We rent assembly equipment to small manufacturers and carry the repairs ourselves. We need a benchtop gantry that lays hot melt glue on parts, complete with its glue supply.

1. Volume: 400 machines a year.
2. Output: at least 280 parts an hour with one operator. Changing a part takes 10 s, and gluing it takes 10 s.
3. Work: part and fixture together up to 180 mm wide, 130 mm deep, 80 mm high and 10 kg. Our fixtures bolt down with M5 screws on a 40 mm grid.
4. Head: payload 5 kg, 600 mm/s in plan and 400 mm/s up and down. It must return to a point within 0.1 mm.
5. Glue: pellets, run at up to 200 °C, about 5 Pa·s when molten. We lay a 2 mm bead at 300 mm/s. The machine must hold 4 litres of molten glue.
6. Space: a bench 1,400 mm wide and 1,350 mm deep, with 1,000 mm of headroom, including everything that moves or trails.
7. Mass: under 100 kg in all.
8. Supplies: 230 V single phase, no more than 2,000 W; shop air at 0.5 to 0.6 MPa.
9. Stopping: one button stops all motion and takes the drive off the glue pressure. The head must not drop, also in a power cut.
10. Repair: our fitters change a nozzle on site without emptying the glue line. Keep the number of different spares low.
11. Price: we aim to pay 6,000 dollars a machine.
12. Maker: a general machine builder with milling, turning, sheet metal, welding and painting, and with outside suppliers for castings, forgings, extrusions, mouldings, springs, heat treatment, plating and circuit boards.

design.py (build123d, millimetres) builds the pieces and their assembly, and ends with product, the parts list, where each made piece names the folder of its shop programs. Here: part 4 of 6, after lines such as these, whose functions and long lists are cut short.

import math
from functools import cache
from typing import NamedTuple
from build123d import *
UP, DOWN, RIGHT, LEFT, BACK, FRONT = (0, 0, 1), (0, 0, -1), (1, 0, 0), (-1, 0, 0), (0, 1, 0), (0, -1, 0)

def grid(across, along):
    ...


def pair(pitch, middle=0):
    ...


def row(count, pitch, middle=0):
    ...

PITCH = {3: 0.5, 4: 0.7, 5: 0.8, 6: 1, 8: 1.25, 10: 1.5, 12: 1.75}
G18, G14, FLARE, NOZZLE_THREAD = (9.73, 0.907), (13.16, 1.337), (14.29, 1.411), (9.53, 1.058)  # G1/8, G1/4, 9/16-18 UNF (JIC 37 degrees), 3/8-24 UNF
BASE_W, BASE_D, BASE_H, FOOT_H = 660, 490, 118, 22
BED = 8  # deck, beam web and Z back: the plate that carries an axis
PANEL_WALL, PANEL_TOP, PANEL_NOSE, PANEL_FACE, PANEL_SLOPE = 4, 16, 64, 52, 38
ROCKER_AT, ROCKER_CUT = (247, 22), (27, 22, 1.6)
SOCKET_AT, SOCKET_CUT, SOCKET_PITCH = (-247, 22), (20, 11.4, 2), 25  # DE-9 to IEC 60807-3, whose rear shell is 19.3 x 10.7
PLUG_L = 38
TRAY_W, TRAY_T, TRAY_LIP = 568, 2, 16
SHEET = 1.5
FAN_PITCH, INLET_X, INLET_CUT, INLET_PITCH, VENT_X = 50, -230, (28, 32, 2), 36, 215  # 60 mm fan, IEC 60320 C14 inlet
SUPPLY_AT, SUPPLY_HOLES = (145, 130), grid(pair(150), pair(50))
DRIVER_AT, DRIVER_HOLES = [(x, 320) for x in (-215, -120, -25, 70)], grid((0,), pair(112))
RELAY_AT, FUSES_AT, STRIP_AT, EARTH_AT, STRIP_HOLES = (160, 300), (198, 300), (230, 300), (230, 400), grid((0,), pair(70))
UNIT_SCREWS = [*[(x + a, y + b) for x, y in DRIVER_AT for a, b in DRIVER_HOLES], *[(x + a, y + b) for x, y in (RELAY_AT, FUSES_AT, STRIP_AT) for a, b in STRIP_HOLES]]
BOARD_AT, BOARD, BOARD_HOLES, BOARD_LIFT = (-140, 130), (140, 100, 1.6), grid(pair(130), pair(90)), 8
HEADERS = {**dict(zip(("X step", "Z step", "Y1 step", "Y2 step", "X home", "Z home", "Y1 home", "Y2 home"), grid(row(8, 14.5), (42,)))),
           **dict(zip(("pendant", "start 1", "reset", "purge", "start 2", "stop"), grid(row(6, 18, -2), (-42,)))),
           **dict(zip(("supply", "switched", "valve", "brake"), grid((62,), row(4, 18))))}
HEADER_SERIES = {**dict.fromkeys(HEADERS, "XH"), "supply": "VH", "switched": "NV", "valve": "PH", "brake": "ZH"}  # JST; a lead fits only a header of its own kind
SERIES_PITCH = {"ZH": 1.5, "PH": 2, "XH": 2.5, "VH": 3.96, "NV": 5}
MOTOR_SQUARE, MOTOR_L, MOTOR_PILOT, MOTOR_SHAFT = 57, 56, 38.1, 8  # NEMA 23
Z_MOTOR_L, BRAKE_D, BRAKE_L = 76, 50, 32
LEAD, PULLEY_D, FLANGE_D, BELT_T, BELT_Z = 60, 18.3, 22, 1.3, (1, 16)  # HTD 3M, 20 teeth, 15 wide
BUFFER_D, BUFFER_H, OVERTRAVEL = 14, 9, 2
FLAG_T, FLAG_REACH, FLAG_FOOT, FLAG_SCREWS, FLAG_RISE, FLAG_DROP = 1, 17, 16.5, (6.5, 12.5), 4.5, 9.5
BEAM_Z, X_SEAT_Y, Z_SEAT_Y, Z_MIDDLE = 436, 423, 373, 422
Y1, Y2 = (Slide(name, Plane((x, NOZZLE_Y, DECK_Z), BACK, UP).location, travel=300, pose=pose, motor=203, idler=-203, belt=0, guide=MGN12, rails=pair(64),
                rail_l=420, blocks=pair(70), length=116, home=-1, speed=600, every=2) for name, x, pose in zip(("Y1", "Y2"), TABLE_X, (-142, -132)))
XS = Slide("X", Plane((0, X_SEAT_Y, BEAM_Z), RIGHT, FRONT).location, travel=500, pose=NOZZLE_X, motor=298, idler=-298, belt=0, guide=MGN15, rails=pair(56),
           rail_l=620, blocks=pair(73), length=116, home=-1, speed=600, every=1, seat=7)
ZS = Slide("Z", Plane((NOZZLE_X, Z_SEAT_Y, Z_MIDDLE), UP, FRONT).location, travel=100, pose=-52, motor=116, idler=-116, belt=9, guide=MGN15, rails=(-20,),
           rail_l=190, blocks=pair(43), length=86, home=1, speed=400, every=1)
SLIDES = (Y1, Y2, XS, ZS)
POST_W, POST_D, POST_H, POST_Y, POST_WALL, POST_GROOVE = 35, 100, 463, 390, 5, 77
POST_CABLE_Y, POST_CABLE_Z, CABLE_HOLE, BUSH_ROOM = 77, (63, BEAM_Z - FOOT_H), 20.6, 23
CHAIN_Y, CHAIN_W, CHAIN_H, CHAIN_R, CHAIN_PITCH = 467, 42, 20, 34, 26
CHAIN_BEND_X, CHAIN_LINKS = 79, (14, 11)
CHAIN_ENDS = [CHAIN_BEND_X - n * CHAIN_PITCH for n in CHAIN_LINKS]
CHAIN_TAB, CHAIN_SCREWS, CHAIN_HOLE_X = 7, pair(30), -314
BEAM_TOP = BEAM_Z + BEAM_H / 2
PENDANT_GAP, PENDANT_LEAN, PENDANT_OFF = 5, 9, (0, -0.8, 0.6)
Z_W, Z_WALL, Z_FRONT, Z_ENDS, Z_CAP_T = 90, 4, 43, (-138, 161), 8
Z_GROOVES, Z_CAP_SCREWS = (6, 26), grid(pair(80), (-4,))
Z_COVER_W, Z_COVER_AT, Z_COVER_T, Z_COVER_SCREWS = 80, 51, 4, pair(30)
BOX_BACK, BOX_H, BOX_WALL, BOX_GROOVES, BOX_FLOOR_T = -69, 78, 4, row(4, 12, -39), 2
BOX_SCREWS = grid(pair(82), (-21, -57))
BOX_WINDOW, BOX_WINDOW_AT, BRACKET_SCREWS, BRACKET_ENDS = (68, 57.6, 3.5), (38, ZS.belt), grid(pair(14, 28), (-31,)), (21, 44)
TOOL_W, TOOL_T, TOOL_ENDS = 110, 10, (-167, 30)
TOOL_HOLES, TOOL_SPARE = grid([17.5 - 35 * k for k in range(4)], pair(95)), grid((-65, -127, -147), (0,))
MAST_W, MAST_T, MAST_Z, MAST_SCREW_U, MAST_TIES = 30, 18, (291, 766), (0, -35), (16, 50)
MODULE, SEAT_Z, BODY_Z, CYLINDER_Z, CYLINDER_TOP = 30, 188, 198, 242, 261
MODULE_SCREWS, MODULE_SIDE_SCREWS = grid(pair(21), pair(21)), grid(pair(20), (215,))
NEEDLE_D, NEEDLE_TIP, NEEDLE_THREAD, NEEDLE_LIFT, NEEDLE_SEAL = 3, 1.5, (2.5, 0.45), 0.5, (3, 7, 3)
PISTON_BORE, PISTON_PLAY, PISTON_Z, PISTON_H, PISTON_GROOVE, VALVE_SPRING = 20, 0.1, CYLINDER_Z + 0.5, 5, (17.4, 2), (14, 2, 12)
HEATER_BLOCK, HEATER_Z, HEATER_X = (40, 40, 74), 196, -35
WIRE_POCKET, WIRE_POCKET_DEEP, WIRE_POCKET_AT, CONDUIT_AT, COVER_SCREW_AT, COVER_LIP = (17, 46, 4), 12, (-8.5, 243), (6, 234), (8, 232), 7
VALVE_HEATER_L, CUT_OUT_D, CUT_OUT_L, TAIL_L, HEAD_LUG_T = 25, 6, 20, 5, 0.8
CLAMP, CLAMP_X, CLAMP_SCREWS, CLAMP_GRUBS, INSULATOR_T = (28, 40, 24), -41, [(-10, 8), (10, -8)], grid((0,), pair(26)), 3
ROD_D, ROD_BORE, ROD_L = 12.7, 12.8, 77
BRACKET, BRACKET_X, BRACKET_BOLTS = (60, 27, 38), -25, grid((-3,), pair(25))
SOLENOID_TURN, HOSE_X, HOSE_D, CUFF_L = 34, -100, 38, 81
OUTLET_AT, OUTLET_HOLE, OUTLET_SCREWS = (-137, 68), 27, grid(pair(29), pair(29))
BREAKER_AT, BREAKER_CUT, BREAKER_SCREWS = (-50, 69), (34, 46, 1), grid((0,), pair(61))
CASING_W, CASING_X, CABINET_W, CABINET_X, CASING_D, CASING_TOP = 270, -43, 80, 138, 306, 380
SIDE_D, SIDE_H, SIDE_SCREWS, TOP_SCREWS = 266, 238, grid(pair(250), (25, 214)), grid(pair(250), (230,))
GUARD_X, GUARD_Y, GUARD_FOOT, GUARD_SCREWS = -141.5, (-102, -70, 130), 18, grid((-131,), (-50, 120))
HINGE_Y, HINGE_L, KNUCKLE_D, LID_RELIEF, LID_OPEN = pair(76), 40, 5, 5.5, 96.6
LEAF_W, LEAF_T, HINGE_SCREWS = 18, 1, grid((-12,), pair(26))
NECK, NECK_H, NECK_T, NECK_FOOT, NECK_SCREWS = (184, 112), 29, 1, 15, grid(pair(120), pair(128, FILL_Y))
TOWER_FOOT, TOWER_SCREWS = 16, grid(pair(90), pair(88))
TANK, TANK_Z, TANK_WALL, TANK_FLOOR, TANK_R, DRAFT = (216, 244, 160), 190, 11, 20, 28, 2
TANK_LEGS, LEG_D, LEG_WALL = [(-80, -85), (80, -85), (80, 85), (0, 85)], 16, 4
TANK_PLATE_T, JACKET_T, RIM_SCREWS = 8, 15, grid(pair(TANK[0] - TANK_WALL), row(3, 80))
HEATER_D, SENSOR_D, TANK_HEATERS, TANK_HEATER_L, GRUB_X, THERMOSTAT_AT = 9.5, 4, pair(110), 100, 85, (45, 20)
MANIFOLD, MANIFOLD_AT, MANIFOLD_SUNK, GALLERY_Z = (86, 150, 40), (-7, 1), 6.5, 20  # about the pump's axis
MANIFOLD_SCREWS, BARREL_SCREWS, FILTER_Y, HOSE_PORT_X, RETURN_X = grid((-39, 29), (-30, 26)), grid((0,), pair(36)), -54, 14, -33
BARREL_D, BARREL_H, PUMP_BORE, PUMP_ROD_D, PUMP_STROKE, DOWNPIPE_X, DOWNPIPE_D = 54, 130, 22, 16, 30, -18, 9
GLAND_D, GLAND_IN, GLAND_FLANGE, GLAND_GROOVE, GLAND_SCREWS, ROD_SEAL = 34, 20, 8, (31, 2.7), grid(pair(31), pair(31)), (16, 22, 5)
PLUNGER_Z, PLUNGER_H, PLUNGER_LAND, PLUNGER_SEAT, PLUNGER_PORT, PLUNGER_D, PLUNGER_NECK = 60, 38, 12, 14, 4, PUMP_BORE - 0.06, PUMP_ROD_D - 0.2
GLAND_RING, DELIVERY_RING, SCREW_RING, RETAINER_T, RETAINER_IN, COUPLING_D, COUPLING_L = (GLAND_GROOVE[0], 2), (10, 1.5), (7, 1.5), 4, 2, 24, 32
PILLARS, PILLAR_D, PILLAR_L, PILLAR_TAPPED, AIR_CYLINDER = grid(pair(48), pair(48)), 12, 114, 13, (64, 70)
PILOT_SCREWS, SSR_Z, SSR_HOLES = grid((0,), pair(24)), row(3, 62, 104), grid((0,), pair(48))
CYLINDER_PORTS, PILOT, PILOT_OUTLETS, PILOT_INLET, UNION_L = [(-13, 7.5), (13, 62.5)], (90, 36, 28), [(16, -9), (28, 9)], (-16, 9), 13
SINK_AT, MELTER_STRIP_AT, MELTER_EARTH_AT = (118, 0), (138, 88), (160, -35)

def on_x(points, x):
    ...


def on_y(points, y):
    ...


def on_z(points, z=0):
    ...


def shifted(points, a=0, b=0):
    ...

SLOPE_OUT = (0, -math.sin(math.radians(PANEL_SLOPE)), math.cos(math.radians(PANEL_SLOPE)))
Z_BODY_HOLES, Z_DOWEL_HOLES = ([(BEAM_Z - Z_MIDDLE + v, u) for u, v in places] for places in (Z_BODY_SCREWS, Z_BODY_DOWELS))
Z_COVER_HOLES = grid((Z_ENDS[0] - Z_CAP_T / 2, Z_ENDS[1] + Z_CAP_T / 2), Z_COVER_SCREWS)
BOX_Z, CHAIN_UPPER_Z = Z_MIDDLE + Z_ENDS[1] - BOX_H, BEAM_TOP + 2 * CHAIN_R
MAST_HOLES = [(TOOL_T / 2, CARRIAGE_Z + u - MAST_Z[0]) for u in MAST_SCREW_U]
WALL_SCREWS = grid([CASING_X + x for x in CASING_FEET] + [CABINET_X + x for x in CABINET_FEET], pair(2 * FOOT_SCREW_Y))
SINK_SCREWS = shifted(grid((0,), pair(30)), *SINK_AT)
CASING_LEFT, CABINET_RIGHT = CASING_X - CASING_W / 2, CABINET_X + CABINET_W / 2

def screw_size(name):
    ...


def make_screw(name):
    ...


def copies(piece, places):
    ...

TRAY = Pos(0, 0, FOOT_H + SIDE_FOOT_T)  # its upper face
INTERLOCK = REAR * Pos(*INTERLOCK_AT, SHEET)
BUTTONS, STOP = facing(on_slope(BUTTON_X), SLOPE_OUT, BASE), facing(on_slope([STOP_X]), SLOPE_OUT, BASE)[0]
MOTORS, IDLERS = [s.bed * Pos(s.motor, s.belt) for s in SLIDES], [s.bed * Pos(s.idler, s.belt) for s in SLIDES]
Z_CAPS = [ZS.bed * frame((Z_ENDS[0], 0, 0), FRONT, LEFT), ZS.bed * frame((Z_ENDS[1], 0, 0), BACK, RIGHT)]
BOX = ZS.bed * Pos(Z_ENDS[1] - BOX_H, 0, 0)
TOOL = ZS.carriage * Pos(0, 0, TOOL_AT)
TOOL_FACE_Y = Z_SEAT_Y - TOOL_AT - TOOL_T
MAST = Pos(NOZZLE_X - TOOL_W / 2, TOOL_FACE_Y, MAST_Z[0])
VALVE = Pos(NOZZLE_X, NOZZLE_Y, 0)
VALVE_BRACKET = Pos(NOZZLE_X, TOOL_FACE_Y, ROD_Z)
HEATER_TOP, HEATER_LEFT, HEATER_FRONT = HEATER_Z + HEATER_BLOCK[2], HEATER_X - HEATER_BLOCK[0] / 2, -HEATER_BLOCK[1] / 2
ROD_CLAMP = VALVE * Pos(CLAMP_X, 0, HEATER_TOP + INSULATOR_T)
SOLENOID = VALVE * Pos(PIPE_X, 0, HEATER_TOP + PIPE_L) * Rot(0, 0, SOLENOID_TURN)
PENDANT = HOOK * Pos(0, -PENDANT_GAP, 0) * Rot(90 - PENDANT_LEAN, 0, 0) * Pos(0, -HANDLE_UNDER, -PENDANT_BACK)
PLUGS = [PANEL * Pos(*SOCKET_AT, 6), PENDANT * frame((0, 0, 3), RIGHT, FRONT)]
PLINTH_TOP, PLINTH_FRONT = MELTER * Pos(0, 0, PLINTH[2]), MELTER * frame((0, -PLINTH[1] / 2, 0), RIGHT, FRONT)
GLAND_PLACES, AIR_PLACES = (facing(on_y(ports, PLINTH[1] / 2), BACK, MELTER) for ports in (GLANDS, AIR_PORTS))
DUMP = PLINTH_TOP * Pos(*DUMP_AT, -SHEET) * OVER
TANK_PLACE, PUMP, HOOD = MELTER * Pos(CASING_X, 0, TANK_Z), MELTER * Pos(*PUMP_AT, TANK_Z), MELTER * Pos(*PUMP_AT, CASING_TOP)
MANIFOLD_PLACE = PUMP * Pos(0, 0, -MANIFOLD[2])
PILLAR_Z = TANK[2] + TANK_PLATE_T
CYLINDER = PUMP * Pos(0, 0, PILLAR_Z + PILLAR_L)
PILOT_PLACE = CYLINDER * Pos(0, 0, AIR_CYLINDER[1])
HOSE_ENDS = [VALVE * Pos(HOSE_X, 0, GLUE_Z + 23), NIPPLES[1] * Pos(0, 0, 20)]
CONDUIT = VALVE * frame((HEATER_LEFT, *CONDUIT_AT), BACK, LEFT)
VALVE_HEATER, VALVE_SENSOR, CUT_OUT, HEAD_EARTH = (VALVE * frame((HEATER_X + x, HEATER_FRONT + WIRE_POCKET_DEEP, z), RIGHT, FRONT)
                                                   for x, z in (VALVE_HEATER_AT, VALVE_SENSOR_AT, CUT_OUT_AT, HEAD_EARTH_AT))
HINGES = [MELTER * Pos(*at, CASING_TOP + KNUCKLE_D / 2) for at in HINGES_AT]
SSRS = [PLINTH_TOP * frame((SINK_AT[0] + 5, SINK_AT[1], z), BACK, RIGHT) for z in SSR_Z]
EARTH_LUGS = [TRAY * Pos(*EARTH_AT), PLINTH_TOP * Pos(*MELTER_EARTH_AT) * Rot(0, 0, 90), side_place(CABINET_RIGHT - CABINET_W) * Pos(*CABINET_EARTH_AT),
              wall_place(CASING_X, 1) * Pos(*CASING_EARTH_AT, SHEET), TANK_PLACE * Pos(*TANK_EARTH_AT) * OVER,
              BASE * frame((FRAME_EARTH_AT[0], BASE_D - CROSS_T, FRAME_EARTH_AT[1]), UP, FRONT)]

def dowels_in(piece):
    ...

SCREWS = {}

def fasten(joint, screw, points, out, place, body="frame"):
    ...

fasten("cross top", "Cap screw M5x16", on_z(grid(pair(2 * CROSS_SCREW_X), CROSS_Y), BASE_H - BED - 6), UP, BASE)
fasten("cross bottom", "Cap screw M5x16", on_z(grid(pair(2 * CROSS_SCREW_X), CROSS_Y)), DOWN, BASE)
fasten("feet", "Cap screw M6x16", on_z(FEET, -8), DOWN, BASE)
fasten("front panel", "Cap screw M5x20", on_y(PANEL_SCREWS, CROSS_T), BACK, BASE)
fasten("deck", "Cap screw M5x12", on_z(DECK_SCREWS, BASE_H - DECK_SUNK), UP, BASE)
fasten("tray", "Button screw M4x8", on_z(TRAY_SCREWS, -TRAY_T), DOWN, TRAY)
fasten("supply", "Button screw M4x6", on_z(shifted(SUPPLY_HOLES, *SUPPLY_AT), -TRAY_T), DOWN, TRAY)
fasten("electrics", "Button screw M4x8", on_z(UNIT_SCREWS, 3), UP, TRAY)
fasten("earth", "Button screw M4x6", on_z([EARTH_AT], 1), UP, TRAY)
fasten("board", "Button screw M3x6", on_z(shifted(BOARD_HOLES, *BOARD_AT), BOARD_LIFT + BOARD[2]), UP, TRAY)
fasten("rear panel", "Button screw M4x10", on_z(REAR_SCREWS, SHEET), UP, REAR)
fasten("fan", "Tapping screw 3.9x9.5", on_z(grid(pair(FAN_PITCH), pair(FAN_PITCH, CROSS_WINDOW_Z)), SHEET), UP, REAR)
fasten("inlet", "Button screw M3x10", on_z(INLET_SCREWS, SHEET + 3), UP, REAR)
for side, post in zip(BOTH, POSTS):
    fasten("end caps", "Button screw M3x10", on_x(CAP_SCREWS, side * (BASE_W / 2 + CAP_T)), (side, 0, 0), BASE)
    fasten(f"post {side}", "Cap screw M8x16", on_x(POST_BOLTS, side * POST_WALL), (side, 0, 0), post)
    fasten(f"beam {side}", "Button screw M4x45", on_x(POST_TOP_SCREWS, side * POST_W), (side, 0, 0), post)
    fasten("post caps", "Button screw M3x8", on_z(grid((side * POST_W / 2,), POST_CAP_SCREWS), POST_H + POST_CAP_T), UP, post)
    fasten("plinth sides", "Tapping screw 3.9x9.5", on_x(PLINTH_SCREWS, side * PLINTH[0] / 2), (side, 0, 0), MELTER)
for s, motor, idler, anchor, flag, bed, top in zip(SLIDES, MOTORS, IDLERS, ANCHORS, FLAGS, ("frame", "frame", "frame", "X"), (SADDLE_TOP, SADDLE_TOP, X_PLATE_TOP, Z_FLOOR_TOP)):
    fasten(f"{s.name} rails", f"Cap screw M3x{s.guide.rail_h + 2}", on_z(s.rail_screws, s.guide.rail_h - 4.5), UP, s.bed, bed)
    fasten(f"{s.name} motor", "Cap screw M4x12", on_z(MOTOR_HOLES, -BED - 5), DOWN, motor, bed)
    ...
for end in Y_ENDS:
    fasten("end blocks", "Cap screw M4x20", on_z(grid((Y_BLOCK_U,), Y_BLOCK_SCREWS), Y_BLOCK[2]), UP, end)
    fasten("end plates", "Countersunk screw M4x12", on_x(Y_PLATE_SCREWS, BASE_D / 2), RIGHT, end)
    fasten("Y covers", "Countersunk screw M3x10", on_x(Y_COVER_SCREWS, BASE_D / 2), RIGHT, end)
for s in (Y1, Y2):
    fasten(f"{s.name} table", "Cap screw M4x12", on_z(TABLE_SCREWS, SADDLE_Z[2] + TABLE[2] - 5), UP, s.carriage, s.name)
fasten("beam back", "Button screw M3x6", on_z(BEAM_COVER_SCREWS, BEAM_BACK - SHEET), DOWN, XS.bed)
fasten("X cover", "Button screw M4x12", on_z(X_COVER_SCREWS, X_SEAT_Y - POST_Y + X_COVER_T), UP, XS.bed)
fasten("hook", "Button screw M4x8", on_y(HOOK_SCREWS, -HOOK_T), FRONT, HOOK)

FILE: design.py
fasten("chain foot", "Button screw M4x8", on_z(shifted(grid((-CHAIN_TAB,), CHAIN_SCREWS), CHAIN_ENDS[0], CHAIN_Y), BEAM_TOP + 2.5), UP, Pos())
fasten("chain head", "Button screw M4x8", on_z(shifted(grid((-CHAIN_TAB,), CHAIN_SCREWS), CHAIN_ENDS[1], CHAIN_Y), CHAIN_UPPER_Z + 2.5), UP, Pos(), "X")
fasten("Z body", "Cap screw M4x12", on_z(Z_BODY_HOLES, -4.4), UP, ZS.bed, "X")
fasten("Z bottom cap", "Countersunk screw M3x16", on_z(Z_CAP_SCREWS, Z_CAP_T), UP, Z_CAPS[0], "X")
fasten("Z top cap", "Countersunk screw M3x16", on_z(Z_CAP_SCREWS + BOX_SCREWS, Z_CAP_T), UP, Z_CAPS[1], "X")
fasten("Z cover", "Countersunk screw M3x10", on_z(Z_COVER_HOLES, Z_COVER_AT + Z_COVER_T), UP, ZS.bed, "X")
fasten("box floor", "Button screw M3x8", on_x(BOX_SCREWS, -BOX_FLOOR_T), LEFT, BOX, "X")
fasten("chain bracket", "Button screw M4x6", on_z(BRACKET_SCREWS, BOX_BACK - TRAY_T), DOWN, BOX, "X")
fasten("tool plate", "Cap screw M5x12", on_z(TOOL_HOLES[:4], TOOL_T - 5.5), UP, TOOL, "Z")
fasten("mast", "Cap screw M5x40", on_x(MAST_HOLES, -MAST_W), LEFT, MAST, "Z")
fasten("valve bracket", "Cap screw M5x30", on_y(BRACKET_BOLTS, 6 - BRACKET[1]), FRONT, VALVE_BRACKET, "Z")
fasten("rod", "Set screw M5x12", [(CLAMP_X, y, ROD_D / 2 + 12) for y in pair(13, -BRACKET[1] / 2)], UP, VALVE_BRACKET, "Z")
fasten("rod clamp", "Cap screw M5x8", on_z(CLAMP_GRUBS, CLAMP[2] / 2 + ROD_D / 2 + 8), UP, ROD_CLAMP, "Z")
fasten("heater block", "Cap screw M4x35", on_z(CLAMP_SCREWS, CLAMP[2]), UP, ROD_CLAMP, "Z")
fasten("head earth", "Button screw M3x6", [(0, 0, HEAD_LUG_T)], UP, HEAD_EARTH, "Z")
fasten("heater cover", "Button screw M3x6", [(HEATER_X + COVER_SCREW_AT[0], HEATER_FRONT - FLAG_T, COVER_SCREW_AT[1])], FRONT, VALVE, "Z")
fasten("module", "Cap screw M3x35", on_x(MODULE_SIDE_SCREWS, MODULE / 2), RIGHT, VALVE, "Z")
fasten("valve cylinder", "Cap screw M3x25", on_z(MODULE_SCREWS, CYLINDER_TOP), UP, VALVE, "Z")
fasten("seat plate", "Cap screw M3x16", on_z(MODULE_SCREWS, SEAT_Z), DOWN, VALVE, "Z")
fasten("outlet", "Tapping screw 2.9x9.5", on_z(shifted(OUTLET_SCREWS, *OUTLET_AT), 3), UP, PLINTH_FRONT)
fasten("breaker", "Button screw M3x8", on_z(shifted(BREAKER_SCREWS, *BREAKER_AT)), UP, PLINTH_FRONT)
fasten("walls", "Tapping screw 3.9x9.5", on_z(WALL_SCREWS, -SHEET), DOWN, PLINTH_TOP)
fasten("heat sink", "Tapping screw 3.9x9.5", on_z(SINK_SCREWS, -SHEET), DOWN, PLINTH_TOP)
fasten("melter strip", "Tapping screw 3.9x9.5", on_z(shifted(STRIP_HOLES, *MELTER_STRIP_AT), 3), UP, PLINTH_TOP)
for place in SSRS:
    fasten("relays", "Button screw M4x8", on_z(SSR_HOLES, 3), UP, place)
fasten("casing side", "Tapping screw 3.9x9.5", on_x(SIDE_SCREWS, CASING_LEFT - SHEET), LEFT, PLINTH_TOP)
fasten("partition", "Tapping screw 3.9x9.5", on_x(SIDE_SCREWS, CABINET_RIGHT - CABINET_W - SHEET), LEFT, PLINTH_TOP)
fasten("cabinet side", "Tapping screw 3.9x9.5", on_x(SIDE_SCREWS, CABINET_RIGHT + SHEET), RIGHT, PLINTH_TOP)
fasten("tops", "Tapping screw 3.9x9.5", on_x(TOP_SCREWS, CASING_LEFT - 2 * SHEET), LEFT, PLINTH_TOP)
fasten("tops", "Tapping screw 3.9x9.5", on_x(TOP_SCREWS, CABINET_RIGHT + 2 * SHEET), RIGHT, PLINTH_TOP)
fasten("hood", "Tapping screw 3.9x9.5", on_z(TOWER_SCREWS, -SHEET), DOWN, HOOD)
fasten("tank", "Cap screw M6x65", on_z(shifted(TANK_LEGS, CASING_X), -SHEET), DOWN, PLINTH_TOP)
fasten("tank plate", "Countersunk screw M5x16", on_z(RIM_SCREWS, PILLAR_Z), UP, TANK_PLACE)

fasten("filler neck", "Button screw M4x8", on_z(NECK_SCREWS, PILLAR_Z + NECK_T), UP, TANK_PLACE)
fasten("guard", "Tapping screw 3.9x9.5", on_z(GUARD_SCREWS, SHEET), UP, PLINTH_TOP)
fasten("dump valve", "Tapping screw 3.9x9.5", on_z(STRIP_HOLES, 3), UP, DUMP)
for place in HINGES:
    fasten("hinges", "Tapping screw 2.9x6.5", on_z(HINGE_SCREWS, -KNUCKLE_D / 2 - SHEET), DOWN, place)
for joint, lug in zip(("melter earth", "cabinet earth", "casing earth"), EARTH_LUGS[1:4]):
    fasten(joint, "Button screw M4x8", [(0, 0, -SHEET)], DOWN, lug)
for joint, lug in zip(("tank earth", "frame earth"), EARTH_LUGS[4:]):
    fasten(joint, "Button screw M4x8", [(0, 0, 1)], UP, lug)
fasten("heaters", "Set screw M4x5", on_z(grid((GRUB_X,), TANK_HEATERS), (TANK_FLOOR - HEATER_D) / 2 - 5), DOWN, TANK_PLACE)
fasten("sensor", "Set screw M3x8", [(GRUB_X, 0, (TANK_FLOOR - SENSOR_D) / 2 - 8)], DOWN, TANK_PLACE)
fasten("manifold", "Cap screw M6x45", on_z(MANIFOLD_SCREWS, MANIFOLD_SUNK), DOWN, MANIFOLD_PLACE)
fasten("barrel", "Cap screw M6x45", on_z(BARREL_SCREWS, MANIFOLD_SUNK), DOWN, MANIFOLD_PLACE)
fasten("gland", "Cap screw M4x20", on_z(GLAND_SCREWS, BARREL_H + GLAND_FLANGE + RETAINER_T), UP, PUMP)
fasten("pillars", "Cap screw M6x16", on_z(PILLARS, TANK[2]), DOWN, PUMP)
fasten("air cylinder", "Cap screw M6x80", on_z(PILLARS, AIR_CYLINDER[1]), UP, CYLINDER)
fasten("reversing valve", "Cap screw M4x35", on_z(PILOT_SCREWS, PILOT[2]), UP, PILOT_PLACE)


def screws(name):
    return copies(make_screw(name), [place for screw, _, places in SCREWS.values() if screw == name for place in places])


def screw_copies(joint):
    """Name and place of each screw of a joint."""
    screw, _, places = SCREWS[joint]
    joints = list(SCREWS)
    before = sum(len(SCREWS[j][2]) for j in joints[:joints.index(joint)] if SCREWS[j][0] == screw)
    return [(f"{screw}-{before + k + 1}", place) for k, place in enumerate(places)]


# ================================================================ materials, finishes and bought units
PROFILE, PLATE, ALU_SHEET, STEEL, STAINLESS = "aluminium 6063-T6", "aluminium 6061-T6", "aluminium 5052-H32", "steel DC01", "stainless steel 304"
BRASS, TURNING_STEEL = "brass C360", "free-cutting steel 11SMnPb30"
ALU, BLACK, ZINC, ORANGE = "anodised aluminium", "black anodised", "zinc steel", "#e08a28 plastic"
RED, GREY, DARK_GREY = "#c81438 paint", "#bcbcbe paint", "#4c4c50 paint"
MOTOR_UNIT = "stepper motor NEMA 23, 57 x 56, 1.8 degrees, 3 A, 1.2 N m"
Z_MOTOR_UNIT = "stepper motor NEMA 23, 57 x 76, 1.8 degrees, 3 A, 1.9 N m, with 24 V 4 W power-off brake of 2 N m"
STOP_UNIT, ROCKER_UNIT = "emergency stop switch 16 mm, latching, 2 NC, 24 V 3 A", "rocker switch, two-pole, 250 V 16 A"
PENDANT_UNIT, SOLENOID_UNIT = "teach pendant with 3.5 inch display, RS-232, 5 V 1.5 W", "3/2 solenoid air valve G1/8, 24 V 3 W"
HOSE_UNIT, GAUGE_UNIT = "end of the heated hose, 9/16-18 swivel nut with cuff", "panel pressure gauge 40, 0 to 1 MPa"
CYLINDER_UNIT = "compact air cylinder 50 x 30 with FKM seals and two reed switches, for 120 C"
HINGE_UNIT = "stainless butt hinge 40 x 36 x 1"


def thread(is_male, size, start, end, at):
    d, pitch = size if isinstance(size, tuple) else (size, PITCH[size])
    return {"male": is_male, "d": d, "pitch": pitch, "from": [*at, start], "to": [*at, end]}


def male(size, start, end):
    return thread(True, size, start, end, (0, 0))


def female(size, start, end, at=(0, 0)):
    return thread(False, size, start, end, at)


def port(mouth, out):
    """A G1/8 air port in a face that looks along out."""
    return {**female(G18, 0, 0), "from": list(mouth), "to": [m - 7 * o for m, o in zip(mouth, out)]}


def made(material, finish=ALU, threads=()):
    return {"material": material, "finish": finish, **({"threads": threads} if threads else {})}


def bought(what, finish, grams, material=None, threads=()):
    return {"bought": what, "finish": finish, "grams": grams, **({"material": material} if material else {}), **({"threads": threads} if threads else {})}


def o_ring(ring):
    return {"bought": f"ORING {ring[0]:g}x{ring[1]:g}", "material": "rubber FKM"}


def belt(s):
    length = 2 * (s.motor - s.idler) + LEAD
    return bought(f"timing belt HTD 3M, 15 wide, steel cords, {length} long", "black rubber", round(0.03 * length), "rubber")


def guide(s, grams, runner=False):
    threads = [female(3, s.guide.height, s.guide.height - 4, at) for at in s.guide.holes]
    return bought(f"linear ball guide MGN{s.guide.rail_w}, rail {s.rail_l} with two blocks", "steel", grams, "bearing steel 100Cr6", threads * runner)


def named(piece, *numbers):
    return [f"{piece}-{n}" for n in numbers]


def one(*pieces):
    return [f"{piece}-1" for piece in pieces]


def point(place, *at):
    return [round(v, 2) for v in (place * Pos(*(at or (0, 0, 0)))).position]


def way(place, direction=UP):
    return [round(v, 5) for v in (place * Pos(*direction)).position - place.position]


def rails_of(s):
    """Each rail of an axis with its two blocks."""
    first = 2 * (s is Y2)
    return [[f"{s.name[0]} rail-{first + k + 1}", *named(f"{s.name[0]} block", 2 * (first + k) + 1, 2 * (first + k) + 2)] for k in range(len(s.rails))]


def motor_of(s):
    return one("Z motor", "Z rotor") if s is ZS else [f"{piece}-{SLIDES.index(s) + 1}" for piece in ("Motor", "Rotor")]


def belt_of(s):
    return f"{s.name[0]} belt-{1 + (s is Y2)}"


# ---------------------------------------------------------------- what moves as one
def bodies():
    moving = {"frame": [], "Y1": one("Saddle", "Table"), "Y2": ["Saddle-2", "Table-2"],
              "X": [*one("X carriage", "Z body", "Z bottom cap", "Z top cap", "Z cover", "Motor box", "Box floor", "Chain bracket", "Z rail", "Z belt", "Z motor", "Spring post long", "Balance spring"),
                    *[f"{piece}-4" for piece in ("Idler spacer", "Bearing spacer", "Shoulder screw", "Tensioner", "Jack lug", "Home switch")], *named("Bearing inner ring", 7, 8), *named("Buffer", 7, 8), *BRACKET_NUTS,
                    *dowels_in("X carriage")],
              "Z": [*one("Z carriage", "Spring post short", "Tool plate", "Mast", "Valve bracket", "Valve rod", "Rod clamp", "Insulator", "Heater block", "Heater cover", "Valve heater",
                         "Valve sensor", "Valve thermostat", "Head earth lug", "Conduit gland", "Valve body", "Valve cylinder", "Valve seat", "Seat plate", "Nozzle", "Nozzle ring",
                         "Seat ring", "Plate ring", "Cylinder ring", "Valve spring", "Adjuster sleeve", "Sleeve nut", "Lift screw", "Lift nut", "Override button",
                         "Air pipe", "Solenoid valve", "Solenoid coil", "Solenoid end", "Coil nut", "Coil plug", "Air fitting", "Silencer", "Hose nipple", "Hose elbow", "Hose nut", "Hose cuff"),
                    *named("Needle seal", 1, 2), *named("Port ring", 1, 2)],
              "needle": one("Needle", "Valve piston", "Piston ring"), "pump": one("Plunger", "Plunger ball", "Pump rod", "Rod coupling", "Air piston"),
              "lid": [*one("Lid", "Lid knob", "Nut M8"), *named("Hinge leaf", 1, 2)], "pendant": [*PENDANT_PARTS, "Pendant plug-2"]}
    for n, s in enumerate(SLIDES, 1):
        moving[s.name] += [f"Belt anchor-{n}", f"Belt clamp plate-{n}", f"Home flag-{n}", *[runner for unit in rails_of(s) for runner in unit[1:]]]
        moving[f"{s.name} motor"] = [motor_of(s)[1], f"Pulley-{n}"]
        moving[f"{s.name} idler"] = [f"Idler-{n}", *named("Bearing outer ring", 2 * n - 1, 2 * n)]
    for joint, (_, body, _) in SCREWS.items():
        moving[body] += [name for name, _ in screw_copies(joint)]
    return moving


PENDANT_PARTS = one("Pendant front", "Pendant back", "Pendant display", "Pendant keypad")
TRAY_NUTS = [*named("Clinch nut M4", *range(1, len(UNIT_SCREWS) + 2)), *named("Clinch nut M3", 1, 2, 3, 4)]
BRACKET_NUTS = named("Clinch nut M4", len(UNIT_SCREWS) + 2, len(UNIT_SCREWS) + 3)


def joints():
    listed = []
    for s, motor, idler in zip(SLIDES, MOTORS, IDLERS):
        bed = "X" if s is ZS else "frame"
        listed.append({"name": s.name, "type": "slide", "on": bed, "moves": s.name, "at": point(s.carriage), "axis": way(s.bed, RIGHT),
                       "range": list(pair(s.travel + 2 * OVERTRAVEL, -s.pose))})
        listed += [{"name": f"{s.name} {wheel}", "type": "hinge", "on": bed, "moves": f"{s.name} {wheel}", "at": point(place), "axis": way(place)} for wheel, place in (("motor", motor), ("idler", idler))]
    return listed + [{"name": "needle", "type": "slide", "on": "Z", "moves": "needle", "at": point(VALVE, 0, 0, PISTON_Z), "axis": UP, "range": [0, NEEDLE_LIFT]},
                     {"name": "pump", "type": "slide", "on": "frame", "moves": "pump", "at": point(PUMP, 0, 0, PLUNGER_Z), "axis": UP, "range": [0, PUMP_STROKE]},
                     {"name": "lid", "type": "hinge", "on": "frame", "moves": "lid", "at": point(HINGES[0]), "axis": BACK, "range": [0, LID_OPEN], "holds_by": "hand"},
                     # The pendant hangs by its handle on the hook while the robot works, and is lifted off for teaching
                     {"name": "pendant", "type": "slide", "on": "frame", "moves": "pendant", "at": point(PENDANT), "axis": PENDANT_OFF, "range": [0, 60], "loose": True}]


def couples():
    return [couple for n, s in enumerate(SLIDES, 1) for couple in (
        {"follows": f"{s.name} motor", "drive": s.name, "ratio": -360 / LEAD, "between": [f"Pulley-{n}", f"Belt clamp plate-{n}"], "belt": belt_of(s)},
        {"follows": f"{s.name} idler", "drive": f"{s.name} motor", "between": [f"Idler-{n}", f"Pulley-{n}"], "belt": belt_of(s)})]


def stops():
    listed = [{"joint": s.name, "at": at, "between": [f"Belt anchor-{n}", f"Buffer-{2 * n - 1 + k}"]} for n, s in enumerate(SLIDES, 1) for k, at in enumerate(pair(s.travel + 2 * OVERTRAVEL, -s.pose))]
    return listed + [{"joint": "needle", "at": 0, "between": one("Needle", "Valve seat")}, {"joint": "needle", "at": NEEDLE_LIFT, "between": one("Needle", "Lift screw")},
                     *[{"joint": "pump", "at": at, "between": one("Air piston", "Air cylinder")} for at in (0, PUMP_STROKE)],
                     *[{"joint": "lid", "at": at, "between": one("Lid", "Casing top")} for at in (0, LID_OPEN)]]


# ---------------------------------------------------------------- order of assembly
def put(what, direction=None, travel=60):
    return {"put": what if isinstance(what, list) else [what], **({"from": list(direction), "travel": travel} if direction else {})}


def moved_in(what, *path):
    return {**put(what), "path": [list(move) for move in path]}


def group(name, *steps):
    return {"group": name, "steps": list(steps)}


def drive(*joints):
    """Steps that drive the screws of these joints: one step for each way that they point."""
    steps = []
    for joint in joints:
        ways = {}
        for name, place in screw_copies(joint):
            ways.setdefault(tuple(way(place)), []).append(name)
        steps += [put(names, direction, screw_size(SCREWS[joint][0])[2] + 12) for direction, names in ways.items()]
    return steps


def block_steps(s):
    return [put([unit[k] for unit in rails_of(s)], way(s.bed, LEFT), 180) for k in (2, 1)]


def axis_steps(s):
    """Rails, motor, idler, buffers, home switch and belt go onto the bed."""
    n, name, out, behind = SLIDES.index(s) + 1, s.name, way(s.bed), way(s.bed, DOWN)
    bearings = [[f"Bearing inner ring-{k}", f"Bearing outer ring-{k}"] for k in (2 * n - 1, 2 * n)]
    return [put([unit[0] for unit in rails_of(s)], out), *drive(f"{name} rails"), *([] if s is ZS else block_steps(s)),
            group(f"{name} idler", put(f"Idler-{n}"), put(bearings[0], behind, 20), put(f"Bearing spacer-{n}", out, 20), put(bearings[1], out, 20), put(f"Shoulder screw-{n}", out, 45),
                  put(f"Idler spacer-{n}", behind, 30), put(f"Tensioner-{n}", behind, 30)),
            put(f"@{name} idler", behind, 100), *drive(f"{name} tensioner"), put(f"Jack lug-{n}", behind, 80), *drive(f"{name} lug", f"{name} jack"),
            group(f"{name} motor", put(motor_of(s)), put(f"Pulley-{n}", out, 30), *drive(f"{name} pulley")),
            put(f"@{name} motor", behind, 100), *drive(f"{name} motor"),
            put(named("Buffer", 2 * n - 1, 2 * n), out), put(f"Home switch-{n}", out), *drive(f"{name} buffers", f"{name} switch"),
            group(f"{name} belt", put(belt_of(s)), put(f"Belt clamp plate-{n}", out), put(f"Belt anchor-{n}", out), *drive(f"{name} clamp")), put(f"@{name} belt", out)]


def carriage_steps(s, carriage):
    flag = f"Home flag-{SLIDES.index(s) + 1}"
    dowels = [put(dowels_in("X carriage"), FRONT)] if s is XS else []
    return [group(f"{s.name} carriage", put(carriage), *dowels, put(flag, way(s.bed, (s.home, 0, 0)), 20), *drive(f"{s.name} flag")),
            put(f"@{s.name} carriage", way(s.bed)), *drive(f"{s.name} blocks", f"{s.name} anchor")]


def base_steps():
    inward = [-c for c in SLOPE_OUT]
    return [put("Side member left-1"), put("Base bush-1", RIGHT, 25), put(named("Cross member", 1, 2), RIGHT), put("Side member right-1", RIGHT), *drive("cross top", "cross bottom"),
            put(named("Foot", 1, 2, 3, 4), DOWN), *drive("feet"), put(dowels_in("Side members"), UP),
            group("front panel", put("Front panel-1"), put(named("Push button", 1, 2, 3, 4), SLOPE_OUT), put(one("Stop switch", "Stop mushroom"), SLOPE_OUT),
                  moved_in([*named("Button nut", 1, 2, 3, 4), "Stop nut-1"], [38 * c for c in inward], (0, 50, 0)),
                  put(one("Power switch", "Power rocker"), FRONT), put("Pendant socket-1", FRONT), put(named("Jack post", 1, 2), FRONT),
                  put("End cap-1", LEFT), put("End cap-2", RIGHT), *drive("end caps")),
            put("@front panel", FRONT), *drive("front panel")]


def deck_steps():
    """The deck closes the base once all else in it is wired; its own four leads are long enough to be plugged in while it is lifted."""
    return [group("deck", put("Deck-1"), put(dowels_in("Deck"), UP), *axis_steps(Y1), *axis_steps(Y2), *carriage_steps(Y1, "Saddle-1"), *carriage_steps(Y2, "Saddle-2")),
            put("@deck", UP, 100), *drive("deck"), put(named("Y end block", 1, 2, 3, 4), UP), *drive("end blocks"),
            put(named("Y end plate", 1, 3), FRONT), put(named("Y end plate", 2, 4), BACK), *drive("end plates"), put(named("Y cover", 1, 2), UP), *drive("Y covers"),
            put(named("Table", 1, 2), UP), *drive("Y1 table", "Y2 table")]


def electric_steps():
    return [put("Earth lug-6", FRONT, 25), *drive("frame earth"),
            group("electrics", put("Floor tray-1"), put(TRAY_NUTS, DOWN), put([*named("Stepper driver", 1, 2, 3, 4), *one("Power supply", "Stop relay", "Fuse block", "Terminal strip", "Earth lug")], UP),
                  *drive("supply", "electrics", "earth"), put(named("Board standoff", 1, 2, 3, 4), UP), put("Motion board-1", UP), *drive("board")),
            put("@electrics", DOWN, 100), *drive("tray"),
            group("rear panel", put("Rear panel-1"), put("Fan-1", FRONT), put("Mains inlet-1", BACK), *drive("fan", "inlet"), put(named("Lock nut M3", 1, 2), FRONT),
                  put("Interlock socket-1", BACK), put("Gland nut-4", FRONT)), put("@rear panel", BACK), *drive("rear panel")]


def bridge_steps():
    """Left post, beam and right post go onto one another's dowels in turn."""
    return [group("left post", put("Post left-1"), put(dowels_in("Post left"), RIGHT)), put("@left post", LEFT), *drive("post -1"),
            group("beam", put("Beam-1"), *axis_steps(XS), *carriage_steps(XS, "X carriage-1")),
            put("@beam", RIGHT), *drive("beam -1"),
            group("right post", put("Post right-1"), put(dowels_in("Post right"), LEFT)), put("@right post", RIGHT), *drive("post 1", "beam 1"),
            put("Bridge bush-1", RIGHT, 25), put("Bridge bush-2", UP),
            put(named("Post plug", 1, 2, 3, 4), LEFT), put(named("Post plug", 5, 6, 7, 8), RIGHT),
            put(named("Post cap", 1, 2), UP), *drive("post caps"), put("Beam back-1", BACK), *drive("beam back"), put("X cover-1", FRONT), *drive("X cover"),
            put("Pendant hook-1", FRONT), *drive("hook")]


def z_steps():
    return [group("Z drive", put("Z body-1"), put("Spring post long-1", FRONT), *axis_steps(ZS)),
            put("@Z drive", FRONT, 100), *drive("Z body"), *block_steps(ZS), put("Z bottom cap-1", DOWN), *drive("Z bottom cap"),
            *carriage_steps(ZS, "Z carriage-1"), put("Spring post short-1", FRONT), put("Balance spring-1", FRONT),
            group("motor box", put("Motor box-1"), put("Box floor-1", DOWN), *drive("box floor"),
                  group("chain bracket", put("Chain bracket-1"), put(BRACKET_NUTS, DOWN)), put("@chain bracket", BACK), *drive("chain bracket")),
            put("@motor box", BACK, 120), put("Z top cap-1", UP), *drive("Z top cap"), put("Z cover-1", FRONT), *drive("Z cover"),
            put("Drag chain-1", BACK), *drive("chain foot", "chain head"),
            put("Tool plate-1", FRONT), *drive("tool plate"), put("Mast-1", LEFT), *drive("mast"),
            put("Valve bracket-1", FRONT), *drive("valve bracket")]


def valve_steps():
    """The valve is built whole on the bench, where the solenoid can turn on its pipe, and goes into the bracket by its rod."""
    return [group("module", put("Valve body-1"), put("Needle seal-1", DOWN), put("Needle seal-2", UP), put("Seat ring-1", DOWN), put("Valve seat-1", DOWN), put("Plate ring-1", DOWN),
                  put("Seat plate-1", DOWN), *drive("seat plate"), group("nozzle", put("Nozzle-1"), put("Nozzle ring-1", UP)), put("@nozzle", DOWN), put("Cylinder ring-1", UP),
                  group("needle", put("Needle-1"), put("Valve piston-1", UP), put("Piston ring-1", UP)), put("@needle", UP, 80), put("Valve spring-1", UP),
                  put("Valve cylinder-1", UP), *drive("valve cylinder"), group("adjuster", put("Adjuster sleeve-1"), put("Sleeve nut-1", DOWN)), put("@adjuster", UP),
                  put("Lift nut-1", UP), put("Lift screw-1", UP), put(named("Port ring", 1, 2), LEFT)),
            group("valve", put("Heater block-1"), put(one("Valve heater", "Valve sensor", "Valve thermostat", "Head earth lug"), FRONT), *drive("head earth"),
                  put("Heater cover-1", FRONT), *drive("heater cover"), put(one("Conduit gland", "Hose nipple"), LEFT), put("Hose elbow-1", LEFT), put("Air pipe-1", UP),
                  put("Insulator-1", UP, 90), put("Rod clamp-1", UP, 90), *drive("heater block"), put("Valve rod-1", BACK), *drive("rod clamp"), put("@module", RIGHT), *drive("module"),
                  put(one("Solenoid valve", "Solenoid coil", "Solenoid end", "Coil nut", "Coil plug", "Override button"), UP), put(one("Air fitting", "Silencer"), UP)),
            put("@valve", FRONT, 50), *drive("rod"), put(one("Hose nut", "Hose cuff"), UP, 20)]


def melter_steps():
    return [group("pump", put("Pump barrel-1"), put("Foot ball-1", UP, 110), put("Ball stop-1", BACK),
                  group("plunger", put("Plunger-1"), put("Plunger ball-1", UP), put("Pump rod-1", UP)), put("@plunger", UP, 90),
                  group("gland", put("Pump gland-1"), put("Gland ring-1", DOWN)), put("@gland", UP, 150), put("Rod seal-1", UP, 130), put("Seal retainer-1", UP, 130), *drive("gland"),
                  group("manifold", put("Manifold-1"), put([*one("Floor ring", "Delivery ring"), *named("Screw ring", 1, 2)], UP)), put("@manifold", DOWN), *drive("barrel"),
                  put("Gallery plug-1", FRONT), put("Filter-1", LEFT), group("relief", put("Relief valve-1"), put("Relief ring-1", RIGHT)), put("@relief", LEFT), put("Hose nipple-2", BACK)),
            group("tank", put("Tank-1"), put([*named("Tank heater", 1, 2), "Tank sensor-1"], RIGHT, 120), *drive("heaters", "sensor"), put(["Thermostat-1", "Earth lug-5"], DOWN), *drive("tank earth"),
                  put("@pump", DOWN, 260), *drive("manifold"), {"put": ["Tank jacket-1"], "in_place": "wound"},
                  group("tank plate", put("Tank plate-1"), put(named("Pillar", 1, 2, 3, 4), UP), *drive("pillars")), put("@tank plate", UP, 100), *drive("tank plate"), put(named("Filler neck", 1, 2), UP), *drive("filler neck"),
                  put("Rod coupling-1", UP, 100), put("Tank blanket-1", UP, 130), put(one("Air cylinder", "Air piston"), UP), *drive("air cylinder"), put("Reversing valve-1", UP), *drive("reversing valve"),
                  put(named("Tube union", 1, 2), RIGHT), put(named("Tube union", 3, 4, 5), UP)),
            group("melter", put("Plinth-1"), put(named("Plinth bush", 1, 2), UP), put("Hose outlet-1", FRONT), put(one("Gauge", "Gauge dial"), FRONT), put(one("Breaker", "Regulator", "Gauge nut"), BACK),
                  put("Regulator nut-1", FRONT), *drive("outlet", "breaker"), put([*named("Cable gland", 1, 2, 3), *named("Air union", 1, 2)], BACK), put([*named("Gland nut", 1, 2, 3), *named("Air union nut", 1, 2)], FRONT),
                  put("Terminal strip-2", UP), *drive("melter strip", "melter earth"), put("Earth lug-2", UP), put("Nut M4-1", UP),
                  put("Dump valve-1", DOWN, 150), *drive("dump valve"), put("Manifold guard-1", UP), *drive("guard"),
                  put("Heat sink-1", UP), *drive("heat sink"), put(named("Solid-state relay", 1, 2, 3), RIGHT), *drive("relays"),
                  put(named("Tank leg", 1, 2, 3, 4), UP), put("@tank", UP, 220), *drive("tank"), put(named("Regulator fitting", 1, 2), BACK),
                  put("Casing front-1", FRONT), group("casing rear", put("Casing rear-1"), *drive("casing earth"), put("Earth lug-4", FRONT), put("Nut M4-3", FRONT)), put("@casing rear", BACK, 110),
                  group("cabinet", put("Partition-1"), *drive("cabinet earth"), put("Earth lug-3", RIGHT), put("Nut M4-2", RIGHT), put(named("Hatch plug", 1, 2), RIGHT), put(one("Cabinet front", "Cabinet rear"), RIGHT), *drive("partition"),
                        put(named("Temperature controller", 1, 2, 3), FRONT, 100), moved_in(named("Controller clip", 1, 2, 3), (0, 90, 0), (80, 0, 0))),
                  put("@cabinet", UP, 260), *drive("walls"), put("Casing side-1", LEFT), *drive("casing side"), put("Cabinet side-1", RIGHT), *drive("cabinet side"),
                  group("pump hood", put("Pump hood-1"), put("Pump hood end-1", FRONT), put("Pump hood end-2", BACK)),
                  group("lid", put("Lid-1"), put("Lid knob-1", UP), put("Nut M8-1", DOWN), *[put([f"Hinge leaf-{k}", f"Hinge base-{k}"], DOWN) for k in (1, 2)]),
                  group("top", put("Casing top-1"), put("@pump hood", UP), put("@lid", UP), *drive("hood", "hinges")), put("@top", UP, 250), put("Cabinet top-1", UP), *drive("tops"),
                  put("Plinth tray-1", DOWN, 150), *drive("plinth sides")),
            put("@melter", LEFT, 100), put(["Hose nut-2", "Hose cuff-2"], BACK), put("Mains plug-1", UP)]


# ---------------------------------------------------------------- cables, tubes and the hose
def carried(points):
    """Each point with its body; a name among the points holds for those after it."""
    body, listed = "frame", []
    for p in points:
        if isinstance(p, str):
            body = p
        else:
            listed.append((body, Vector(*p)))
    return listed


def cable(d, finish, through):
    return {"d": d, "finish": finish, "through": [[body, [round(v, 1) for v in p], [round(v, 3) for v in heading.normalized()]] for body, p, heading in through]}


def laid(d, finish, *points):
    """A cable laid in straight runs, with bends of 3.5 diameters' radius."""
    path = carried(points)
    through = [(*path[0], path[1][1] - path[0][1])]
    for k, ((_, a), (body, b), (_, c)) in enumerate(zip(path, path[1:], path[2:])):
        ease = min(3.5 * d * math.tan(math.radians((b - a).get_angle(c - b)) / 2), (b - a).length * (0.48 if k else 0.95), (c - b).length * (0.48 if k < len(path) - 3 else 0.95))
        through += [(body, b - (b - a).normalized() * ease, b - a), (body, b + (c - b).normalized() * ease, c - b)]
    return cable(d, finish, [*through, (*path[-1], path[-1][1] - path[-2][1])])


def hung(d, finish, *points):
    """A free line that flows through its points."""
    path = carried(points)
    runs = [(b - a).normalized() for (_, a), (_, b) in zip(path, path[1:])]
    return cable(d, finish, [(*p, before + after) for p, before, after in zip(path, runs[:1] + runs, runs + runs[-1:])])


def tie(body, at, along, radius):
    plane = Plane(at, z_dir=along)
    turns = [k * math.pi / 4 for k in range(9)]
    return cable(4, "white plastic", [(body, plane.origin + (plane.x_dir * math.cos(a) + plane.y_dir * math.sin(a)) * radius, plane.y_dir * math.cos(a) - plane.x_dir * math.sin(a)) for a in turns])


LEAD_BLACK, LEAD_GREY, LIVE, NEUTRAL, EARTH, PLUS, AIR, HOT = "black rubber", "grey plastic", "#7a4a28 plastic", "#2858b0 plastic", "#78b030 plastic", "#c02020 plastic", "#c8ccd0 plastic", "white silicone"
HOT_EARTH = "#78b030 silicone"


def header(name, pole=0):
    """Where a lead plugs into the motion board; pole is -1 or 1 for the first or second pin of a two-way header."""
    along = pole * SERIES_PITCH[HEADER_SERIES[name]] / 2
    return point(TRAY, BOARD_AT[0] + HEADERS[name][0], BOARD_AT[1] + HEADERS[name][1] + along, BOARD_LIFT + BOARD[2])


def arch(d, finish, a, b, z):
    """From one terminal up to the height z, across, and down onto another."""
    return laid(d, finish, a, (*a[:2], z), (*b[:2], z), b)


def over(p, z):
    return (p[0], p[1], z)


def earth_tag(n, off=1):
    return point(EARTH_LUGS[n], 10, 0, off)


def bridged(strip, feed, back):
    """Links that spread a terminal strip's first two ways over the others."""
    return [arch(2.5, finish, strip[a], strip[b], strip[a][2] + 10 + 3 * (b - a)) for finish, a, b in ((feed, 0, 2), (feed, 2, 3), (feed, 3, 4), (back, 1, 5))]

def base_cables():
    supply = [point(TRAY, SUPPLY_AT[0] - 100, SUPPLY_AT[1] + y, 16) for y in row(9, 9.5)]
    strip = [point(TRAY, STRIP_AT[0], STRIP_AT[1] + y, 11) for y in row(6, 9.8)]
    relay = [point(TRAY, RELAY_AT[0], RELAY_AT[1] + y, 56) for y in row(7, 8)]
    fused, feed = ([point(TRAY, FUSES_AT[0] + x, FUSES_AT[1] + y, 24) for y in row(3, 16)] for x in pair(14))
    interlock = point(INTERLOCK, 0, 0, -10)
    lug, inlet_y, socket = earth_tag(0), BASE_D + SHEET - 22, header("pendant")
    listed = [*bridged(strip, PLUS, LEAD_BLACK), laid(2.5, EARTH, (-INLET_X, inlet_y, 70), (lug[0], 440, 70), over(lug, 70), lug), arch(2.5, EARTH, lug, supply[2], 104),
              laid(2.5, EARTH, lug, over(lug, 60), earth_tag(5, 30), earth_tag(5)),
              arch(3, PLUS, supply[7], strip[0], 98), arch(3, LEAD_BLACK, supply[4], strip[1], 101), arch(3, PLUS, strip[2], relay[0], 106), arch(2, LEAD_BLACK, strip[5], relay[6], 92),
              *[arch(2.5, PLUS, source, fuse, 96) for source, fuse in zip((strip[3], strip[4], relay[4]), feed)],
              arch(2, PLUS, fused[0], header("supply", -1), 110), arch(2, LEAD_BLACK, strip[5], header("supply", 1), 107), arch(2, PLUS, fused[2], header("switched", -1), 102),
              *[laid(2, finish, end, over(end, 70), (end[0], 365, 70), (60 + x, 405, 70), (x, 440, 78), (x, BASE_D - 14, 78)) for finish, end, x in zip((PLUS, LEAD_BLACK), (fused[1], strip[5]), pair(8))],
              *[laid(2, finish, end, over(end, 68), (end[0], 395 + x, 68), (interlock[0] + x, 395 + x, 68), (interlock[0] + x, *interlock[1:]))
                for finish, end, x in zip((PLUS, LEAD_BLACK), (fused[2], strip[5]), pair(5))],
              laid(4, LEAD_GREY, (SOCKET_AT[0], 8 - PANEL_FACE, 44), (SOCKET_AT[0], -22, 44), (SOCKET_AT[0], -22, 74), (SOCKET_AT[0], 30, 74), over(socket, 74), socket)]
    for k, (finish, x) in enumerate(zip((LIVE, NEUTRAL), pair(10, ROCKER_AT[0]))):
        listed += [laid(2.5, finish, (x - 17, inlet_y, 82), (x - 17, 440, 82), (x + 15, 400, 70), (x + 15, 60, 70), (x, 30, 70), (x, -22, 70), (x, -22, 49), (x, 20 - PANEL_FACE, 49)),
                   laid(2.5, finish, (x, 20 - PANEL_FACE, 39), (x, -16, 39), (x, -16, 76), (x, 45, 76), over(supply[k], 76), supply[k])]
    for name, place, x, deep in zip(("start 1", "reset", "purge", "start 2", "stop", None), [*BUTTONS, STOP, STOP], (-140, 136, 166, 262, 212, 220), (26, 26, 26, 26, 28, 28)):
        end, z = (header(name), 84) if name else (relay[5], 104)
        listed.append(laid(4, LEAD_GREY, point(place, 0, 0, -deep), point(place, 0, 0, -deep - 12), (x, -6, 84), (x, 40, 84), over(end, z), end))
    for k, (name, at) in enumerate(zip(("X", "Z", "Y1", "Y2"), DRIVER_AT)):
        listed += [arch(4.5, LEAD_GREY, header(f"{name} step"), driver_plug(at, -28), 76), arch(2.5, PLUS, relay[k + 1], driver_plug(at, 16), 104 + 4 * k),
                   arch(2.5, LEAD_BLACK, strip[5], driver_plug(at, 22), 88 + 4 * k)]
    for s, motor, at in zip((Y1, Y2), MOTORS, DRIVER_AT[2:]):
        plug, home, switch = point(motor, -MOTOR_SQUARE / 2 - 6, 0, 7 - BED - MOTOR_L), header(f"{s.name} home"), point(s.bed, *s.switch, 0)
        start = driver_plug(at, 36)  # both leads lie in a loop, so that the deck can be lifted
        listed += [laid(4.5, LEAD_BLACK, start, over(start, plug[2]), (start[0] - 20, 215, plug[2]), (plug[0], 215, plug[2]), plug),
                   laid(4, LEAD_GREY, home, over(home, 96), (home[0], 290, 96), (switch[0], 290, 96), over(switch, 96), switch)]
    return listed


def driver_plug(at, y):
    return point(TRAY, at[0] + 41, at[1] + y, 24)


def bridge_cables():
    """Up the left post into the beam; those for Z, its brake and the solenoid go on through the drag chain, which ends behind the motor box."""
    def climb(start, dx, dy):
        y, low = POST_Y + POST_CABLE_Y + dy, FOOT_H + POST_CABLE_Z[0] + dx
        x = -(BASE_W + POST_W) / 2 - 3 + dx
        return [start, over(start, low), (-270, 410, low), (-290, y, low), (x, y, low), (x, y, BEAM_Z - dx)]

    def chain(dx, dy):
        y, middle, r = CHAIN_Y + dy, BEAM_TOP + CHAIN_H / 2 + CHAIN_R, CHAIN_R + dx / 2
        loop = [(CHAIN_BEND_X + r * math.sin(a), y, middle - r * math.cos(a)) for a in (k * math.pi / 4 for k in range(5))]
        return [(CHAIN_HOLE_X - dx, y, BEAM_Z - dx), (CHAIN_HOLE_X - dx, y, middle - r), *loop[:3], "X", *loop[3:], (CHAIN_ENDS[1] - CHAIN_TAB, y, middle + r)]

    x_plug, z_plug = point(MOTORS[2], -MOTOR_SQUARE / 2 - 6, 0, 7 - BED - MOTOR_L), point(MOTORS[3], MOTOR_SQUARE / 2 + 4, 8, 7 - BED - MOTOR_L)
    x_home, z_home = point(XS.bed, *XS.switch, 0), point(ZS.bed, *ZS.switch, 0)
    brake, above = point(MOTORS[3], BRAKE_D / 2, 0, Z_SEAT_Y - CHAIN_Y), z_plug[2] + 1
    return [laid(4.5, LEAD_BLACK, *climb(driver_plug(DRIVER_AT[0], 36), -4, 4), (-290, 473, BEAM_Z + 4), (-200, *x_plug[1:]), x_plug),
            laid(4, LEAD_GREY, *climb(header("X home"), -4, -4), (x_home[0], 465, BEAM_Z + 4), (x_home[0], 450, x_home[2]), x_home),
            laid(4, LEAD_BLACK, *climb(driver_plug(DRIVER_AT[1], 36), 3, 5), *chain(3, 5), (-235, CHAIN_Y + 5, above), (-274, CHAIN_Y + 5, above), (-274, z_plug[1], above), z_plug),
            laid(3, LEAD_BLACK, *climb(header("brake"), -4, 0), *chain(-4, 0), (-226, CHAIN_Y, 564), (-242, CHAIN_Y, 578), over(brake, 574), brake),
            laid(4, LEAD_GREY, *climb(header("Z home"), 3, -5), *chain(3, -5), (-238, CHAIN_Y - 5, above), (-238, 412, above), (-214, 412, 575), (-214, 412, z_home[2]), (z_home[0], 395, z_home[2]), z_home),
            laid(4, LEAD_BLACK, *climb(header("valve"), 3, 0), *chain(3, 0), (-234, CHAIN_Y, 568), (-248, 464, 610), (-240, 440, 655), "Z", (-214, 375, 715), (-232, 318, 762),
                 (-285, 280, 762), (-335, 248, 690), (-338, 238, 610), (-330, 228, 440), point(SOLENOID, -14, 0, 68), point(SOLENOID, -14, 0, 55), point(SOLENOID, -29, 0, 55))]


def free_lines():
    """The heated hose with its ties, the valve's lead and air tube, and the leads of interlock and pendant. Hose and tube lie in a loop that follows all of X."""
    top, tail, air = point(HOSE_ENDS[0], 0, 0, CUFF_L), point(HOSE_ENDS[1], 0, 0, CUFF_L), point(AIR_PLACES[1], 0, 0, 12)
    tie_x, before, behind, (high, low) = point(MAST)[0] - MAST_W / 2, TOOL_FACE_Y - 6, TOOL_FACE_Y + MAST_T + 8, [MAST_Z[1] - z for z in MAST_TIES]
    pocket_x = HEATER_X + WIRE_POCKET_AT[0]
    cores = point(VALVE, pocket_x, HEATER_FRONT + WIRE_POCKET_DEEP - 3, CONDUIT_AT[1])
    return [hung(HOSE_D, "#242428 plastic", "Z", top, over(top, 345), (-349, 248, 440), (-354, 262, 605), (-338, 268, 682), (-298, 279, 730), (-262, 322, 744), (-238, 380, 724), "X", (-232, 445, 680),
                 (-236, 500, 600), (-256, 544, 500), (-274, 572, 380), (-280, 584, 230), "frame", (-270, 650, 70), (-200, 800, 22), (-250, 1000, 20), (-470, 1050, 20),
                 (-640, 920, 70), (tail[0], 720, tail[2] - 8), tail),
            tie("Z", (-349, 248, 436), (-0.2, 0, 1), 22), tie("Z", (-354, 262, 607), (0.1, 0, 1), 22), tie("X", (-234, 474, 645), (0, 0.55, -0.85), 21), tie("X", (-277, 576, 335), UP, 21),
            *[laid(3, "white plastic", "Z", (tie_x + dx, behind, high), (tie_x + dx, before, high), (lean - 318, 274, 747), (lean - 304, 254, 728), (lean - 292, 274, 704),
                   (tie_x + dx, before, low), (tie_x + dx, behind, low), (tie_x + dx, behind, high)) for dx, lean in ((-1.5, 0), (1.5, 8))],
            laid(1.2, HOT, "Z", cores, point(CUT_OUT, 0, 1.5, 3)),
            laid(1.2, HOT, "Z", point(CUT_OUT, 1.5, 0, 3), point(CUT_OUT, 3, 4, 3), point(VALVE_HEATER, 7, -5, 3), point(VALVE_HEATER, 2, 0, 3)),
            laid(1.2, HOT, "Z", cores, point(VALVE_HEATER, -6, -5, 3), point(VALVE_HEATER, -2, 0, 3)),
            *[laid(1.2, HOT, "Z", cores, point(VALVE_SENSOR, x, 5, 3), point(VALVE_SENSOR, x, 1, 3)) for x in pair(1.4)],
            laid(1.5, HOT_EARTH, "Z", cores, point(VALVE_HEATER, 3, -6, 8), point(HEAD_EARTH, 7, -5, 8), point(HEAD_EARTH, 7, 0, HEAD_LUG_T)),
            cable(4, HOT, [("Z", p, Vector(*heading)) for p, heading in ((cores, BACK), (point(VALVE, pocket_x, CONDUIT_AT[0] - 6, CONDUIT_AT[1]), BACK),
                                                                        (point(CONDUIT, 0, 0, -6), LEFT), (point(CONDUIT, 0, 0, 16), LEFT))]),
            hung(7, "grey silicone", "Z", point(CONDUIT, 0, 0, 16), point(CONDUIT, 0, 0, 19), (-335, 274, 236), (-360, 280, 275), (-366, 282, 360), (-372, 290, 440)),
            hung(19, "black plastic", "Z", (-372, 290, 440), (-382, 300, 520)),
            hung(10, LEAD_BLACK, "Z", (-382, 300, 520), (-372, 286, 610), (-372, 292, 662), (-345, 288, 665), (-335, 244, 605), (-366, 230, 520), (-372, 238, 470), (-362, 250, 430)),
            hung(6, AIR, "Z", point(SOLENOID, 8, 0, 44), point(SOLENOID, 8, 0, 62), (-262, 238, 470), (-266, 222, 560), (-262, 262, 635), (-226, 335, 664), "X", (-205, 420, 660), (-212, 492, 620),
                 (-232, 553, 520), (-279, 595, 380), (-292, 604, 230), "frame", (-296, 665, 70), (-230, 805, 6), (-270, 975, 4), (-460, 1018, 4), (-590, 890, 6), (air[0], 600, air[2] - 5), air),
            hung(5, LEAD_GREY, point(INTERLOCK, 0, 0, 50), point(INTERLOCK, 0, 0, 70), (-200, 610, 8), (-380, 610, 6), point(GLAND_PLACES[2], 0, 0, 50), point(GLAND_PLACES[2], 0, 0, 25)),
            hung(5, ORANGE, point(PLUGS[0], 0, 0, PLUG_L), point(PLUGS[0], 0, 0, PLUG_L + 2), (-252, -108, 33), (-262, -94, 21), (-266, -50, 19), (-240, 80, 18), (-100, 280, 3), (200, 470, 3), (320, 530, 50), (362, 512, 135), (371, 470, 150),
                 (371, 420, 148), (369, 388, 116), "pendant", (367, 360, 100), (366, 334, 106), point(PLUGS[1], 0, 0, PLUG_L + 18), point(PLUGS[1], 0, 0, PLUG_L))]
